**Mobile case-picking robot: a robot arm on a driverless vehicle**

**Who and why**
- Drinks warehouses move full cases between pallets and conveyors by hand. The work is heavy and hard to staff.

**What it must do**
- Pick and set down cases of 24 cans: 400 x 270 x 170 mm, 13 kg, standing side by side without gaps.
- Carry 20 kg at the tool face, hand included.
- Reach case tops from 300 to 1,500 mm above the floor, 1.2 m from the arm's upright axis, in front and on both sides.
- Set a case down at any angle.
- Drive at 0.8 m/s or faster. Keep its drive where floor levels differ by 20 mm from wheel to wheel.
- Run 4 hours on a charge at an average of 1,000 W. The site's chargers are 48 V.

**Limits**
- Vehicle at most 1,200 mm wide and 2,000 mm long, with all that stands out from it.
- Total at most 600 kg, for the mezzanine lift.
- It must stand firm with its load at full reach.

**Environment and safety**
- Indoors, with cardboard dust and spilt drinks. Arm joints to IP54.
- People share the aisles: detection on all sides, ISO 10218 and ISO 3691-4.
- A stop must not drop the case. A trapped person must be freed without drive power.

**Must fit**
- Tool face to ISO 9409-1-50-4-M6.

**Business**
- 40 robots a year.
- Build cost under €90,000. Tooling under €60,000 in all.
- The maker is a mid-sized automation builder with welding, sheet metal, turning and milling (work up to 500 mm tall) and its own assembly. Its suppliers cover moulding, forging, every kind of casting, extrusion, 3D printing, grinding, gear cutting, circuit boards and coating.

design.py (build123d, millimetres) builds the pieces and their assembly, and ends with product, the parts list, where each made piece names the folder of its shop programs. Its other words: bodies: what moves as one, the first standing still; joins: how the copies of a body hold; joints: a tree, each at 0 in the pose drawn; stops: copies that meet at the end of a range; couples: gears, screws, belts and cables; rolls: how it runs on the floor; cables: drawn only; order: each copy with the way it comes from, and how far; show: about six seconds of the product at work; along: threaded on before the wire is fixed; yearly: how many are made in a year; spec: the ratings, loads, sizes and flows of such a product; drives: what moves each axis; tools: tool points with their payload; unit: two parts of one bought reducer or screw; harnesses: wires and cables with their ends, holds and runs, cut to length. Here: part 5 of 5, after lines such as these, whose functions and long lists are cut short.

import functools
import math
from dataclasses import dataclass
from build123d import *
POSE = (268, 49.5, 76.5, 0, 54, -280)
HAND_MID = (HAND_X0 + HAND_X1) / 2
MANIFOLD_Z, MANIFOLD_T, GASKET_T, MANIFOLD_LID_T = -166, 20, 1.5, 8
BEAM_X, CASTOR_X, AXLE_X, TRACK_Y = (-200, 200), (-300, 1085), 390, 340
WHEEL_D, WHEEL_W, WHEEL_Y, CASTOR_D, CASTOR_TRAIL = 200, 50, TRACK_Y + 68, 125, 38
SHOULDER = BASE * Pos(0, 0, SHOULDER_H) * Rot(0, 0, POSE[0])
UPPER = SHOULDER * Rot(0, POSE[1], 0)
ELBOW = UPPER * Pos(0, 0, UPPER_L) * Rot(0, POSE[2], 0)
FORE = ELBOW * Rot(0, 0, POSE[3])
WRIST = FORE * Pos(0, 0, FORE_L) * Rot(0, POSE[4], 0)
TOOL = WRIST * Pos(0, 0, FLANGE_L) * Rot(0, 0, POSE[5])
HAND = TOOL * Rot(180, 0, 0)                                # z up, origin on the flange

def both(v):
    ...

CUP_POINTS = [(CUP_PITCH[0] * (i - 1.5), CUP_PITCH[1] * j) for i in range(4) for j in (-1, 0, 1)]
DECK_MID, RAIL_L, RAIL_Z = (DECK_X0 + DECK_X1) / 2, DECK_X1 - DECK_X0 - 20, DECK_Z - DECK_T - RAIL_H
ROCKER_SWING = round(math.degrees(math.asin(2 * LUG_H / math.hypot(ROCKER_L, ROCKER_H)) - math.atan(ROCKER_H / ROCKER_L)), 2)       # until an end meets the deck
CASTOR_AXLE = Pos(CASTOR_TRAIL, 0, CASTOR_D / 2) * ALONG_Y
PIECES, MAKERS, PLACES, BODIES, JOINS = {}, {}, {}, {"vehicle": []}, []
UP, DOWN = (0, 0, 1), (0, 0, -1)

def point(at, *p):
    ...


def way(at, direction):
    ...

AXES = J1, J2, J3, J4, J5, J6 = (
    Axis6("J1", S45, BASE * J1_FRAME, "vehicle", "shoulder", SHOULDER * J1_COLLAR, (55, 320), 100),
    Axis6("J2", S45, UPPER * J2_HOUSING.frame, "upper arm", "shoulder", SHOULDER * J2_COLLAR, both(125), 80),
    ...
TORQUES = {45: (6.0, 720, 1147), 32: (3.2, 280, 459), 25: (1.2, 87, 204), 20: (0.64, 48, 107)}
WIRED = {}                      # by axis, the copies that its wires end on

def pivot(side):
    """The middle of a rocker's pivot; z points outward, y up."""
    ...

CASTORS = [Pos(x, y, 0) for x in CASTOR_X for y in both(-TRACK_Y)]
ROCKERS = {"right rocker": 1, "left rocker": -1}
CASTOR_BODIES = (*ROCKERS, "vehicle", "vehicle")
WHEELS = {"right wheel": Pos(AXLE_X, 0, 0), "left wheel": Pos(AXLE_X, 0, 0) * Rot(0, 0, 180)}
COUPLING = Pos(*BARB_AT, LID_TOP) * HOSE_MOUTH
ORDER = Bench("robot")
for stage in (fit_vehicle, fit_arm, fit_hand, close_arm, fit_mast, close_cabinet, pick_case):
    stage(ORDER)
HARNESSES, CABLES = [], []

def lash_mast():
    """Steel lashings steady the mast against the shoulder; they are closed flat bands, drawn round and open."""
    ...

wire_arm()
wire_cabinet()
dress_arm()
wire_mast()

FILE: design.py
lash_mast()

if __name__ == "__main__":
    shape = {name: maker() for name, maker in MAKERS.items()}
    assembly = Compound(children=[
        *[at * shape["Deck"] for at in PLACES["Deck"]],  # Deck
        *[at * shape["Long rail"] for at in PLACES["Long rail"]],  # Long rail
        *[at * shape["Cross beam"] for at in PLACES["Cross beam"]],  # Cross beam
        *[at * shape["Outrigger"] for at in PLACES["Outrigger"]],  # Outrigger
        *[at * shape["Pivot lug"] for at in PLACES["Pivot lug"]],  # Pivot lug
        *[at * shape["Scanner upright"] for at in PLACES["Scanner upright"]],  # Scanner upright
        *[at * shape["Scanner guard"] for at in PLACES["Scanner guard"]],  # Scanner guard
        *[at * shape["Skirt stay"] for at in PLACES["Skirt stay"]],  # Skirt stay
        *[at * shape["Post"] for at in PLACES["Post"]],  # Post
        *[at * shape["Top rail"] for at in PLACES["Top rail"]],  # Top rail
        *[at * shape["Cross rail"] for at in PLACES["Cross rail"]],  # Cross rail
        *[at * shape["Front post"] for at in PLACES["Front post"]],  # Front post
        *[at * shape["Tube plug"] for at in PLACES["Tube plug"]],  # Tube plug
        *[at * shape["Rocker"] for at in PLACES["Rocker"]],  # Rocker
        *[at * shape["Pivot bush"] for at in PLACES["Pivot bush"]],  # Pivot bush
        *[at * shape["Castor plate"] for at in PLACES["Castor plate"]],  # Castor plate
        *[at * shape["Castor fork"] for at in PLACES["Castor fork"]],  # Castor fork
        *[at * shape["Castor wheel"] for at in PLACES["Castor wheel"]],  # Castor wheel
        *[at * shape["Cap screw M8x12"] for at in PLACES["Cap screw M8x12"]],  # Cap screw M8x12
        *[at * shape["Wheel motor"] for at in PLACES["Wheel motor"]],  # Wheel motor
        *[at * shape["Wheel hub"] for at in PLACES["Wheel hub"]],  # Wheel hub
        *[at * shape["Drive wheel"] for at in PLACES["Drive wheel"]],  # Drive wheel
        *[at * shape["Cap screw M8x25"] for at in PLACES["Cap screw M8x25"]],  # Cap screw M8x25
        *[at * shape["Cap screw M8x18"] for at in PLACES["Cap screw M8x18"]],  # Cap screw M8x18
        *[at * shape["Pivot shims"] for at in PLACES["Pivot shims"]],  # Pivot shims
        *[at * shape["Dowel 20x160"] for at in PLACES["Dowel 20x160"]],  # Dowel 20x160
        *[at * shape["Set screw M8x12"] for at in PLACES["Set screw M8x12"]],  # Set screw M8x12
        *[at * shape["Deck grommet"] for at in PLACES["Deck grommet"]],  # Deck grommet
        *[at * shape["Side skirt"] for at in PLACES["Side skirt"]],  # Side skirt
        *[at * shape["End skirt"] for at in PLACES["End skirt"]],  # End skirt
        *[at * shape["Button screw M5x12"] for at in PLACES["Button screw M5x12"]],  # Button screw M5x12
        *[at * shape["Scanner"] for at in PLACES["Scanner"]],  # Scanner
        *[at * shape["Button screw M5x16"] for at in PLACES["Button screw M5x16"]],  # Button screw M5x16
        *[at * shape["Sole"] for at in PLACES["Sole"]],  # Sole
        *[at * shape["Column"] for at in PLACES["Column"]],  # Column
        *[at * shape["Column head"] for at in PLACES["Column head"]],  # Column head
        *[at * shape["Gusset"] for at in PLACES["Gusset"]],  # Gusset
        *[at * shape["Shelf"] for at in PLACES["Shelf"]],  # Shelf
        *[at * shape["Cap screw M10x25"] for at in PLACES["Cap screw M10x25"]],  # Cap screw M10x25
        *[at * shape["Column grommet"] for at in PLACES["Column grommet"]],  # Column grommet
        *[at * shape["Socket bracket"] for at in PLACES["Socket bracket"]],  # Socket bracket
        *[at * shape["Foot socket"] for at in PLACES["Foot socket"]],  # Foot socket
        *[at * shape["Gland nut M20"] for at in PLACES["Gland nut M20"]],  # Gland nut M20
        *[at * shape["Cap screw M5x12"] for at in PLACES["Cap screw M5x12"]],  # Cap screw M5x12
        *[at * shape["Bedding"] for at in PLACES["Bedding"]],  # Bedding
        *[at * shape["Table"] for at in PLACES["Table"]],  # Table
        *[at * shape["Sunk screw M8x30"] for at in PLACES["Sunk screw M8x30"]],  # Sunk screw M8x30
        *[at * shape["Hose clamp"] for at in PLACES["Hose clamp"]],  # Hose clamp
        *[at * shape["Radio router"] for at in PLACES["Radio router"]],  # Radio router
        *[at * shape["Cap screw M6x10"] for at in PLACES["Cap screw M6x10"]],  # Cap screw M6x10
        *[at * shape["Eye camera"] for at in PLACES["Eye camera"]],  # Eye camera
        *[at * shape["Battery"] for at in PLACES["Battery"]],  # Battery
        *[at * shape["Cap screw M6x12"] for at in PLACES["Cap screw M6x12"]],  # Cap screw M6x12
        *[at * shape["Arm controller"] for at in PLACES["Arm controller"]],  # Arm controller
        *[at * shape["Vacuum pump"] for at in PLACES["Vacuum pump"]],  # Vacuum pump
        *[at * shape["Power box"] for at in PLACES["Power box"]],  # Power box
        *[at * shape["Wheel driver"] for at in PLACES["Wheel driver"]],  # Wheel driver
        *[at * shape["Vision computer"] for at in PLACES["Vision computer"]],  # Vision computer
        *[at * shape["Front panel"] for at in PLACES["Front panel"]],  # Front panel
        *[at * shape["Button screw M4x6"] for at in PLACES["Button screw M4x6"]],  # Button screw M4x6
        *[at * shape["Gland M50 for 33"] for at in PLACES["Gland M50 for 33"]],  # Gland M50 for 33
        *[at * shape["Gland nut M50"] for at in PLACES["Gland nut M50"]],  # Gland nut M50
        *[at * shape["Gland M20 for 6"] for at in PLACES["Gland M20 for 6"]],  # Gland M20 for 6
        *[at * shape["Gland M40 for 12"] for at in PLACES["Gland M40 for 12"]],  # Gland M40 for 12
        *[at * shape["Gland nut M40"] for at in PLACES["Gland nut M40"]],  # Gland nut M40
        *[at * shape["Rear panel"] for at in PLACES["Rear panel"]],  # Rear panel
        *[at * shape["Gland M20 for 8"] for at in PLACES["Gland M20 for 8"]],  # Gland M20 for 8
        *[at * shape["Panel grommet"] for at in PLACES["Panel grommet"]],  # Panel grommet
        *[at * shape["Fan"] for at in PLACES["Fan"]],  # Fan
        *[at * shape["Button screw M4x35"] for at in PLACES["Button screw M4x35"]],  # Button screw M4x35
        *[at * shape["Lock nut"] for at in PLACES["Lock nut"]],  # Lock nut
        *[at * shape["Charge socket"] for at in PLACES["Charge socket"]],  # Charge socket
        *[at * shape["Button nut"] for at in PLACES["Button nut"]],  # Button nut
        *[at * shape["Key switch"] for at in PLACES["Key switch"]],  # Key switch
        *[at * shape["Release button"] for at in PLACES["Release button"]],  # Release button
        *[at * shape["Joint selector"] for at in PLACES["Joint selector"]],  # Joint selector
        *[at * shape["Stop button"] for at in PLACES["Stop button"]],  # Stop button
        *[at * shape["Base"] for at in PLACES["Base"]],  # Base
        *[at * shape["Dowel 4x8"] for at in PLACES["Dowel 4x8"]],  # Dowel 4x8
        *[at * shape["Motor carrier 45"] for at in PLACES["Motor carrier 45"]],  # Motor carrier 45
        *[at * shape["Wave washer large"] for at in PLACES["Wave washer large"]],  # Wave washer large
        *[at * shape["Bearing 6807 inner ring"] for at in PLACES["Bearing 6807 inner ring"]],  # Bearing 6807 inner ring
        *[at * shape["Bearing 6807 outer ring"] for at in PLACES["Bearing 6807 outer ring"]],  # Bearing 6807 outer ring
        *[at * shape["Stator 45"] for at in PLACES["Stator 45"]],  # Stator 45
        *[at * shape["Rotor shaft 45"] for at in PLACES["Rotor shaft 45"]],  # Rotor shaft 45
        *[at * shape["Rotor 45"] for at in PLACES["Rotor 45"]],  # Rotor 45
        *[at * shape["Front flange 45"] for at in PLACES["Front flange 45"]],  # Front flange 45
        *[at * shape["Bearing retainer large"] for at in PLACES["Bearing retainer large"]],  # Bearing retainer large
        *[at * shape["Button screw M3x6"] for at in PLACES["Button screw M3x6"]],  # Button screw M3x6
        *[at * shape["Snap ring large"] for at in PLACES["Snap ring large"]],  # Snap ring large
        *[at * shape["Shaft seal large"] for at in PLACES["Shaft seal large"]],  # Shaft seal large
        *[at * shape["Wave generator 45"] for at in PLACES["Wave generator 45"]],  # Wave generator 45
        *[at * shape["Tube seal large"] for at in PLACES["Tube seal large"]],  # Tube seal large
        *[at * shape["Flexspline 45"] for at in PLACES["Flexspline 45"]],  # Flexspline 45
        *[at * shape["Circular spline 45"] for at in PLACES["Circular spline 45"]],  # Circular spline 45
        *[at * shape["Gear case 45"] for at in PLACES["Gear case 45"]],  # Gear case 45
        *[at * shape["Cap screw M8x45"] for at in PLACES["Cap screw M8x45"]],  # Cap screw M8x45
        *[at * shape["Roller inner ring 45"] for at in PLACES["Roller inner ring 45"]],  # Roller inner ring 45
        *[at * shape["Roller outer ring 45"] for at in PLACES["Roller outer ring 45"]],  # Roller outer ring 45
        *[at * shape["Cap screw M5x25"] for at in PLACES["Cap screw M5x25"]],  # Cap screw M5x25
        *[at * shape["Brake body large"] for at in PLACES["Brake body large"]],  # Brake body large
        *[at * shape["Brake disc large"] for at in PLACES["Brake disc large"]],  # Brake disc large
        *[at * shape["Motor encoder ring large"] for at in PLACES["Motor encoder ring large"]],  # Motor encoder ring large
        *[at * shape["Encoder reader large"] for at in PLACES["Encoder reader large"]],  # Encoder reader large
        *[at * shape["Cap screw M4x35"] for at in PLACES["Cap screw M4x35"]],  # Cap screw M4x35
        *[at * shape["Standoff"] for at in PLACES["Standoff"]],  # Standoff
        *[at * shape["Cap screw M6x20"] for at in PLACES["Cap screw M6x20"]],  # Cap screw M6x20
        *[at * shape["Joint seal 45"] for at in PLACES["Joint seal 45"]],  # Joint seal 45
        *[at * shape["Torque sensor 45"] for at in PLACES["Torque sensor 45"]],  # Torque sensor 45
        *[at * shape["Cable tube 45"] for at in PLACES["Cable tube 45"]],  # Cable tube 45
        *[at * shape["Gauge ring 45"] for at in PLACES["Gauge ring 45"]],  # Gauge ring 45
        *[at * shape["Wire bush large"] for at in PLACES["Wire bush large"]],  # Wire bush large
        *[at * shape["Cap screw M5x35"] for at in PLACES["Cap screw M5x35"]],  # Cap screw M5x35
        *[at * shape["Cap screw M10x55"] for at in PLACES["Cap screw M10x55"]],  # Cap screw M10x55
        *[at * shape["Output encoder ring large"] for at in PLACES["Output encoder ring large"]],  # Output encoder ring large
        *[at * shape["Encoder nut large"] for at in PLACES["Encoder nut large"]],  # Encoder nut large
        *[at * shape["Heat sink"] for at in PLACES["Heat sink"]],  # Heat sink
        *[at * shape["Button screw M6x12"] for at in PLACES["Button screw M6x12"]],  # Button screw M6x12
        *[at * shape["Thermal pad large"] for at in PLACES["Thermal pad large"]],  # Thermal pad large
        *[at * shape["Driver board large"] for at in PLACES["Driver board large"]],  # Driver board large
        *[at * shape["Cap screw M3x6"] for at in PLACES["Cap screw M3x6"]],  # Cap screw M3x6
        *[at * shape["Board grommet large"] for at in PLACES["Board grommet large"]],  # Board grommet large
        *[at * shape["Foot dowel"] for at in PLACES["Foot dowel"]],  # Foot dowel
        *[at * shape["Diamond pin 8x20"] for at in PLACES["Diamond pin 8x20"]],  # Diamond pin 8x20
        *[at * shape["Cap screw M12x35"] for at in PLACES["Cap screw M12x35"]],  # Cap screw M12x35
        *[at * shape["Shoulder"] for at in PLACES["Shoulder"]],  # Shoulder
        *[at * shape["Sunk screw M6x25"] for at in PLACES["Sunk screw M6x25"]],  # Sunk screw M6x25
        *[at * shape["Joint band 45"] for at in PLACES["Joint band 45"]],  # Joint band 45
        *[at * shape["Lower bulb"] for at in PLACES["Lower bulb"]],  # Lower bulb
        *[at * shape["Arm tube"] for at in PLACES["Arm tube"]],  # Arm tube

        *[at * shape["Tie mount"] for at in PLACES["Tie mount"]],  # Tie mount
        *[at * shape["Upper bulb"] for at in PLACES["Upper bulb"]],  # Upper bulb
        *[at * shape["Dowel 6x14"] for at in PLACES["Dowel 6x14"]],  # Dowel 6x14
        *[at * shape["Sunk screw M6x16"] for at in PLACES["Sunk screw M6x16"]],  # Sunk screw M6x16
        *[at * shape["Motor carrier 32"] for at in PLACES["Motor carrier 32"]],  # Motor carrier 32
        *[at * shape["Stator 32"] for at in PLACES["Stator 32"]],  # Stator 32
        *[at * shape["Rotor shaft 32"] for at in PLACES["Rotor shaft 32"]],  # Rotor shaft 32
        *[at * shape["Rotor 32"] for at in PLACES["Rotor 32"]],  # Rotor 32
        *[at * shape["Front flange 32"] for at in PLACES["Front flange 32"]],  # Front flange 32
        *[at * shape["Wave generator 32"] for at in PLACES["Wave generator 32"]],  # Wave generator 32
        *[at * shape["Flexspline 32"] for at in PLACES["Flexspline 32"]],  # Flexspline 32
        *[at * shape["Circular spline 32"] for at in PLACES["Circular spline 32"]],  # Circular spline 32
        *[at * shape["Gear case 32"] for at in PLACES["Gear case 32"]],  # Gear case 32
        *[at * shape["Roller inner ring 32"] for at in PLACES["Roller inner ring 32"]],  # Roller inner ring 32
        *[at * shape["Roller outer ring 32"] for at in PLACES["Roller outer ring 32"]],  # Roller outer ring 32
        *[at * shape["Cap screw M5x18"] for at in PLACES["Cap screw M5x18"]],  # Cap screw M5x18
        *[at * shape["Brake body medium"] for at in PLACES["Brake body medium"]],  # Brake body medium
        *[at * shape["Brake disc medium"] for at in PLACES["Brake disc medium"]],  # Brake disc medium
        *[at * shape["Cap screw M5x16"] for at in PLACES["Cap screw M5x16"]],  # Cap screw M5x16
        *[at * shape["Joint seal 32"] for at in PLACES["Joint seal 32"]],  # Joint seal 32
        *[at * shape["Torque sensor 32"] for at in PLACES["Torque sensor 32"]],  # Torque sensor 32
        *[at * shape["Cable tube 32"] for at in PLACES["Cable tube 32"]],  # Cable tube 32
        *[at * shape["Gauge ring 32"] for at in PLACES["Gauge ring 32"]],  # Gauge ring 32
        *[at * shape["Wire bush medium"] for at in PLACES["Wire bush medium"]],  # Wire bush medium
        *[at * shape["Cap screw M5x30"] for at in PLACES["Cap screw M5x30"]],  # Cap screw M5x30
        *[at * shape["Heat spreader large"] for at in PLACES["Heat spreader large"]],  # Heat spreader large
        *[at * shape["Sunk screw M3x10"] for at in PLACES["Sunk screw M3x10"]],  # Sunk screw M3x10
        *[at * shape["Board grommet medium"] for at in PLACES["Board grommet medium"]],  # Board grommet medium
        *[at * shape["Elbow"] for at in PLACES["Elbow"]],  # Elbow
        *[at * shape["Sunk screw M6x20"] for at in PLACES["Sunk screw M6x20"]],  # Sunk screw M6x20
        *[at * shape["Joint band 32"] for at in PLACES["Joint band 32"]],  # Joint band 32
        *[at * shape["Dowel 3x8"] for at in PLACES["Dowel 3x8"]],  # Dowel 3x8
        *[at * shape["Motor carrier 25"] for at in PLACES["Motor carrier 25"]],  # Motor carrier 25
        *[at * shape["Wave washer small"] for at in PLACES["Wave washer small"]],  # Wave washer small
        *[at * shape["Bearing 6804 inner ring"] for at in PLACES["Bearing 6804 inner ring"]],  # Bearing 6804 inner ring
        *[at * shape["Bearing 6804 outer ring"] for at in PLACES["Bearing 6804 outer ring"]],  # Bearing 6804 outer ring
        *[at * shape["Stator 25"] for at in PLACES["Stator 25"]],  # Stator 25
        *[at * shape["Rotor shaft 25"] for at in PLACES["Rotor shaft 25"]],  # Rotor shaft 25
        *[at * shape["Rotor 25"] for at in PLACES["Rotor 25"]],  # Rotor 25
        *[at * shape["Front flange 25"] for at in PLACES["Front flange 25"]],  # Front flange 25
        *[at * shape["Bearing retainer small"] for at in PLACES["Bearing retainer small"]],  # Bearing retainer small
        *[at * shape["Snap ring small"] for at in PLACES["Snap ring small"]],  # Snap ring small
        *[at * shape["Shaft seal small"] for at in PLACES["Shaft seal small"]],  # Shaft seal small
        *[at * shape["Wave generator 25"] for at in PLACES["Wave generator 25"]],  # Wave generator 25
        *[at * shape["Tube seal small"] for at in PLACES["Tube seal small"]],  # Tube seal small
        *[at * shape["Flexspline 25"] for at in PLACES["Flexspline 25"]],  # Flexspline 25
        *[at * shape["Circular spline 25"] for at in PLACES["Circular spline 25"]],  # Circular spline 25
        *[at * shape["Gear case 25"] for at in PLACES["Gear case 25"]],  # Gear case 25
        *[at * shape["Cap screw M4x30"] for at in PLACES["Cap screw M4x30"]],  # Cap screw M4x30
        *[at * shape["Roller inner ring 25"] for at in PLACES["Roller inner ring 25"]],  # Roller inner ring 25
        *[at * shape["Roller outer ring 25"] for at in PLACES["Roller outer ring 25"]],  # Roller outer ring 25
        *[at * shape["Cap screw M4x14"] for at in PLACES["Cap screw M4x14"]],  # Cap screw M4x14
        *[at * shape["Brake body small"] for at in PLACES["Brake body small"]],  # Brake body small
        *[at * shape["Brake disc small"] for at in PLACES["Brake disc small"]],  # Brake disc small
        *[at * shape["Motor encoder ring small"] for at in PLACES["Motor encoder ring small"]],  # Motor encoder ring small
        *[at * shape["Encoder reader small"] for at in PLACES["Encoder reader small"]],  # Encoder reader small
        *[at * shape["Cap screw M3x30"] for at in PLACES["Cap screw M3x30"]],  # Cap screw M3x30
        *[at * shape["Cap screw M4x12"] for at in PLACES["Cap screw M4x12"]],  # Cap screw M4x12
        *[at * shape["Joint seal 25"] for at in PLACES["Joint seal 25"]],  # Joint seal 25
        *[at * shape["Torque sensor 25"] for at in PLACES["Torque sensor 25"]],  # Torque sensor 25
        *[at * shape["Cable tube 25"] for at in PLACES["Cable tube 25"]],  # Cable tube 25
        *[at * shape["Gauge ring 25"] for at in PLACES["Gauge ring 25"]],  # Gauge ring 25
        *[at * shape["Wire bush small"] for at in PLACES["Wire bush small"]],  # Wire bush small
        *[at * shape["Cap screw M4x25"] for at in PLACES["Cap screw M4x25"]],  # Cap screw M4x25
        *[at * shape["Cap screw M6x35"] for at in PLACES["Cap screw M6x35"]],  # Cap screw M6x35
        *[at * shape["Output encoder ring small"] for at in PLACES["Output encoder ring small"]],  # Output encoder ring small
        *[at * shape["Encoder nut small"] for at in PLACES["Encoder nut small"]],  # Encoder nut small
        *[at * shape["Heat spreader small"] for at in PLACES["Heat spreader small"]],  # Heat spreader small
        *[at * shape["Thermal pad small"] for at in PLACES["Thermal pad small"]],  # Thermal pad small
        *[at * shape["Driver board small"] for at in PLACES["Driver board small"]],  # Driver board small
        *[at * shape["Board grommet small"] for at in PLACES["Board grommet small"]],  # Board grommet small
        *[at * shape["Forearm"] for at in PLACES["Forearm"]],  # Forearm
        *[at * shape["Tie base"] for at in PLACES["Tie base"]],  # Tie base
        *[at * shape["Diamond pin 6x14"] for at in PLACES["Diamond pin 6x14"]],  # Diamond pin 6x14
        *[at * shape["Forearm collar"] for at in PLACES["Forearm collar"]],  # Forearm collar
        *[at * shape["Cap screw M6x18"] for at in PLACES["Cap screw M6x18"]],  # Cap screw M6x18
        *[at * shape["Sunk screw M4x18"] for at in PLACES["Sunk screw M4x18"]],  # Sunk screw M4x18
        *[at * shape["Joint band 25"] for at in PLACES["Joint band 25"]],  # Joint band 25
        *[at * shape["Wrist"] for at in PLACES["Wrist"]],  # Wrist
        *[at * shape["Motor carrier 20"] for at in PLACES["Motor carrier 20"]],  # Motor carrier 20
        *[at * shape["Stator 20"] for at in PLACES["Stator 20"]],  # Stator 20
        *[at * shape["Rotor shaft 20"] for at in PLACES["Rotor shaft 20"]],  # Rotor shaft 20
        *[at * shape["Rotor 20"] for at in PLACES["Rotor 20"]],  # Rotor 20
        *[at * shape["Front flange 20"] for at in PLACES["Front flange 20"]],  # Front flange 20
        *[at * shape["Wave generator 20"] for at in PLACES["Wave generator 20"]],  # Wave generator 20
        *[at * shape["Flexspline 20"] for at in PLACES["Flexspline 20"]],  # Flexspline 20
        *[at * shape["Circular spline 20"] for at in PLACES["Circular spline 20"]],  # Circular spline 20
        *[at * shape["Gear case 20"] for at in PLACES["Gear case 20"]],  # Gear case 20
        *[at * shape["Cap screw M3x22"] for at in PLACES["Cap screw M3x22"]],  # Cap screw M3x22
        *[at * shape["Roller inner ring 20"] for at in PLACES["Roller inner ring 20"]],  # Roller inner ring 20
        *[at * shape["Roller outer ring 20"] for at in PLACES["Roller outer ring 20"]],  # Roller outer ring 20
        *[at * shape["Cap screw M3x12"] for at in PLACES["Cap screw M3x12"]],  # Cap screw M3x12
        *[at * shape["Brake body light"] for at in PLACES["Brake body light"]],  # Brake body light
        *[at * shape["Brake disc light"] for at in PLACES["Brake disc light"]],  # Brake disc light
        *[at * shape["Cap screw M3x10"] for at in PLACES["Cap screw M3x10"]],  # Cap screw M3x10
        *[at * shape["Joint seal 20"] for at in PLACES["Joint seal 20"]],  # Joint seal 20
        *[at * shape["Torque sensor 20"] for at in PLACES["Torque sensor 20"]],  # Torque sensor 20
        *[at * shape["Cable tube 20"] for at in PLACES["Cable tube 20"]],  # Cable tube 20
        *[at * shape["Gauge ring 20"] for at in PLACES["Gauge ring 20"]],  # Gauge ring 20
        *[at * shape["Wire bush light"] for at in PLACES["Wire bush light"]],  # Wire bush light
        *[at * shape["Cap screw M3x20"] for at in PLACES["Cap screw M3x20"]],  # Cap screw M3x20
        *[at * shape["Board grommet light"] for at in PLACES["Board grommet light"]],  # Board grommet light
        *[at * shape["Tool flange"] for at in PLACES["Tool flange"]],  # Tool flange
        *[at * shape["Tool socket"] for at in PLACES["Tool socket"]],  # Tool socket
        *[at * shape["Flange plug"] for at in PLACES["Flange plug"]],  # Flange plug
        *[at * shape["Sunk screw M3x14"] for at in PLACES["Sunk screw M3x14"]],  # Sunk screw M3x14
        *[at * shape["Joint band 20"] for at in PLACES["Joint band 20"]],  # Joint band 20
        *[at * shape["Hand plate"] for at in PLACES["Hand plate"]],  # Hand plate
        *[at * shape["Flange dowel"] for at in PLACES["Flange dowel"]],  # Flange dowel
        *[at * shape["Cap screw M6x16"] for at in PLACES["Cap screw M6x16"]],  # Cap screw M6x16
        *[at * shape["Manifold"] for at in PLACES["Manifold"]],  # Manifold
        *[at * shape["Gasket"] for at in PLACES["Gasket"]],  # Gasket
        *[at * shape["Manifold lid"] for at in PLACES["Manifold lid"]],  # Manifold lid
        *[at * shape["Cap screw M4x16"] for at in PLACES["Cap screw M4x16"]],  # Cap screw M4x16
        *[at * shape["Hose bend"] for at in PLACES["Hose bend"]],  # Hose bend
        *[at * shape["Hose coupling"] for at in PLACES["Hose coupling"]],  # Hose coupling
        *[at * shape["Valve node"] for at in PLACES["Valve node"]],  # Valve node
        *[at * shape["Cup stem"] for at in PLACES["Cup stem"]],  # Cup stem
        *[at * shape["Suction cup"] for at in PLACES["Suction cup"]],  # Suction cup
        *[at * shape["Cage end"] for at in PLACES["Cage end"]],  # Cage end
        *[at * shape["Button screw M4x10"] for at in PLACES["Button screw M4x10"]],  # Button screw M4x10
        *[at * shape["Cage side"] for at in PLACES["Cage side"]],  # Cage side
        *[at * shape["Clinch nut"] for at in PLACES["Clinch nut"]],  # Clinch nut
        *[at * shape["Bracket web"] for at in PLACES["Bracket web"]],  # Bracket web
        *[at * shape["Bracket cheek"] for at in PLACES["Bracket cheek"]],  # Bracket cheek
        *[at * shape["Button screw M5x8"] for at in PLACES["Button screw M5x8"]],  # Button screw M5x8
        *[at * shape["Hand bumper"] for at in PLACES["Hand bumper"]],  # Hand bumper
        *[at * shape["Cap screw M3x8"] for at in PLACES["Cap screw M3x8"]],  # Cap screw M3x8
        *[at * shape["J2 cap"] for at in PLACES["J2 cap"]],  # J2 cap
        *[at * shape["Cap screw M4x10"] for at in PLACES["Cap screw M4x10"]],  # Cap screw M4x10
        *[at * shape["J3 cap"] for at in PLACES["J3 cap"]],  # J3 cap
        *[at * shape["J4 cap"] for at in PLACES["J4 cap"]],  # J4 cap
        *[at * shape["J5 cap"] for at in PLACES["J5 cap"]],  # J5 cap
        *[at * shape["J6 cap"] for at in PLACES["J6 cap"]],  # J6 cap
        *[at * shape["Light ring"] for at in PLACES["Light ring"]],  # Light ring
        *[at * shape["Shoulder cap"] for at in PLACES["Shoulder cap"]],  # Shoulder cap
        *[at * shape["Lamp ring"] for at in PLACES["Lamp ring"]],  # Lamp ring
        *[at * shape["Black hoop"] for at in PLACES["Black hoop"]],  # Black hoop
        *[at * shape["White hoop"] for at in PLACES["White hoop"]],  # White hoop
        *[at * shape["Hose strap"] for at in PLACES["Hose strap"]],  # Hose strap
        *[at * shape["Mast"] for at in PLACES["Mast"]],  # Mast
        *[at * shape["Short mast arm"] for at in PLACES["Short mast arm"]],  # Short mast arm
        *[at * shape["Long mast arm"] for at in PLACES["Long mast arm"]],  # Long mast arm
        *[at * shape["Mast brace"] for at in PLACES["Mast brace"]],  # Mast brace
        *[at * shape["Head plate"] for at in PLACES["Head plate"]],  # Head plate
        *[at * shape["Head box"] for at in PLACES["Head box"]],  # Head box
        *[at * shape["Cap screw M5x14"] for at in PLACES["Cap screw M5x14"]],  # Cap screw M5x14
        *[at * shape["Camera neck"] for at in PLACES["Camera neck"]],  # Camera neck
        *[at * shape["Stereo camera"] for at in PLACES["Stereo camera"]],  # Stereo camera
        *[at * shape["Mast saddle"] for at in PLACES["Mast saddle"]],  # Mast saddle
        *[at * shape["Cap screw M6x14"] for at in PLACES["Cap screw M6x14"]],  # Cap screw M6x14
        *[at * shape["Hatch cover"] for at in PLACES["Hatch cover"]],  # Hatch cover
        *[at * shape["Button screw M5x10"] for at in PLACES["Button screw M5x10"]],  # Button screw M5x10
        *[at * shape["Lid"] for at in PLACES["Lid"]],  # Lid
        *[at * shape["Side panel"] for at in PLACES["Side panel"]],  # Side panel
        *[at * shape["Gauge panel"] for at in PLACES["Gauge panel"]],  # Gauge panel
        *[at * shape["Gauge"] for at in PLACES["Gauge"]],  # Gauge
        *[at * shape["Gauge nut"] for at in PLACES["Gauge nut"]],  # Gauge nut
        *[at * shape["Flow meter"] for at in PLACES["Flow meter"]],  # Flow meter
        *[at * shape["Carton"] for at in PLACES["Carton"]],  # Carton
    ])

CHAIN = ("vehicle", "shoulder", "upper arm", "elbow", "forearm", "wrist", "hand")
JOINT_AXES = ((SHOULDER, UP), (UPPER, (0, 1, 0)), (ELBOW, (0, 1, 0)), (FORE, UP), (WRIST, (0, 1, 0)), (TOOL, UP))


def hinge(name, on, moves, at, axis=UP, **more):
    return {"name": name, "type": "hinge", "on": on, "moves": moves, "at": point(at, 0, 0, 0), "axis": way(at, axis), **more}


product = {
    "name": "Mobile case-picking robot",
    "yearly": 40,
    "pieces": PIECES,
    "bodies": BODIES,
    "joins": JOINS,
    "joints": [
        *(hinge(a.name, CHAIN[k], CHAIN[k + 1], *JOINT_AXES[k], range=[limit - POSE[k] for limit in a.travel]) for k, a in enumerate(AXES)),
        *(hinge(a.name + " rotor", a.housed, a.name + " rotor", *JOINT_AXES[k]) for k, a in enumerate(AXES)),
        # the floor sets each rocker: it reaches a stop only where castor and wheel stand 32 mm apart in height
        *(hinge(body, "vehicle", body, pivot(side), range=list(both(ROCKER_SWING)), holds_by="load") for body, side in ROCKERS.items()),
        *(hinge(body, on, body, Pos(AXLE_X, ROCKERS[on] * WHEEL_Y, WHEEL_D / 2), (0, 1, 0)) for body, on in zip(WHEELS, ROCKERS)),
        *(hinge(f"castor {k}", CASTOR_BODIES[k - 1], f"castor {k}", at * Pos(0, 0, RAIL_Z - 14)) for k, at in enumerate(CASTORS, 1)),
        *(hinge(f"castor wheel {k}", f"castor {k}", f"castor wheel {k}", at * CASTOR_AXLE) for k, at in enumerate(CASTORS, 1))],
    "stops": [{"joint": body, "at": at, "between": [f"Rocker-{k}", "Deck-1"]} for k, body in enumerate(ROCKERS, 1) for at in both(ROCKER_SWING)],
    # J2 and J3 differ in sign: J2's cartridge rides on the link that it lifts
    "couples": [{"follows": a.name + " rotor", "drive": a.name, "ratio": a.size.ratio * (1 if a is J2 else -1),
                 "between": [WIRED[a.name]["cam"], WIRED[a.name]["cup"]], "unit": True} for a in AXES],
    "drives": [*({"joint": a.name, "by": [WIRED[a.name]["stator"], WIRED[a.name]["rotor"]], "rated": TORQUES[a.size.name][1],
                  "peak": TORQUES[a.size.name][2], "speed": a.speed, "brake": True} for a in AXES),
               *({"joint": body, "by": [f"Wheel motor-{k}", f"Wheel hub-{k}"], "rated": 40, "peak": 100, "speed": 570, "brake": True} for k, body in enumerate(WHEELS, 1))],
    "tools": [{"on": "Tool flange-1", "at": point(TOOL, 0, 0, 0), "payload_kg": 20}],
    "rolls": {"along": [1, 0, 0], "wheels": [*([body, f"Drive wheel-{k}"] for k, body in enumerate(WHEELS, 1)),
                                             *([f"castor wheel {k}", f"Castor wheel-{k}"] for k in range(1, 5))]},
    "harnesses": HARNESSES,
    "cables": CABLES,
    "order": ORDER.steps,
    "show": [{"move": {"J2": -25, "J3": 5, "J5": 20}, "seconds": 0.8},
             {"move": {"J1": -50, "J2": -80, "J3": 35, "J5": 36, "J6": 30}, "seconds": 1.4},
             # the controller lets the wheels drive only with the arm folded in, its wrist at most 300 from J1's axis
             {"move": {"roll": -400}, "seconds": 1},
             {"move": {"roll": 0}, "seconds": 1},
             {"move": {"J1": -95, "J2": 45, "J3": -45, "J5": 0, "J6": 90}, "seconds": 1.8},
             {"move": {"J1": -50, "J2": -30, "J3": 10, "J4": 35, "J5": 10, "J6": 40}, "seconds": 1.4},
             {"move": {"J1": 0, "J2": 0, "J3": 0, "J4": 0, "J5": 0, "J6": 0}, "seconds": 1}],
    # the arm's 74 kg, and an estimate of 405 kg for hand, mast, vehicle and cabinet
    "spec": {"grams": 479000, "volts": 48, "watts": 1000, "run_hours": 4, "mates": [["Tool flange-1", "PCD 50"]],
             "flows": [{"of": "air", "bar": 0.7, "bore": 4, "in": point(HAND * Pos(HAND_MID, 0, MANIFOLD_Z - 30), *CUP_POINTS[0], 0), "out": point(HAND * COUPLING, 0, 0, 8)}]},
}
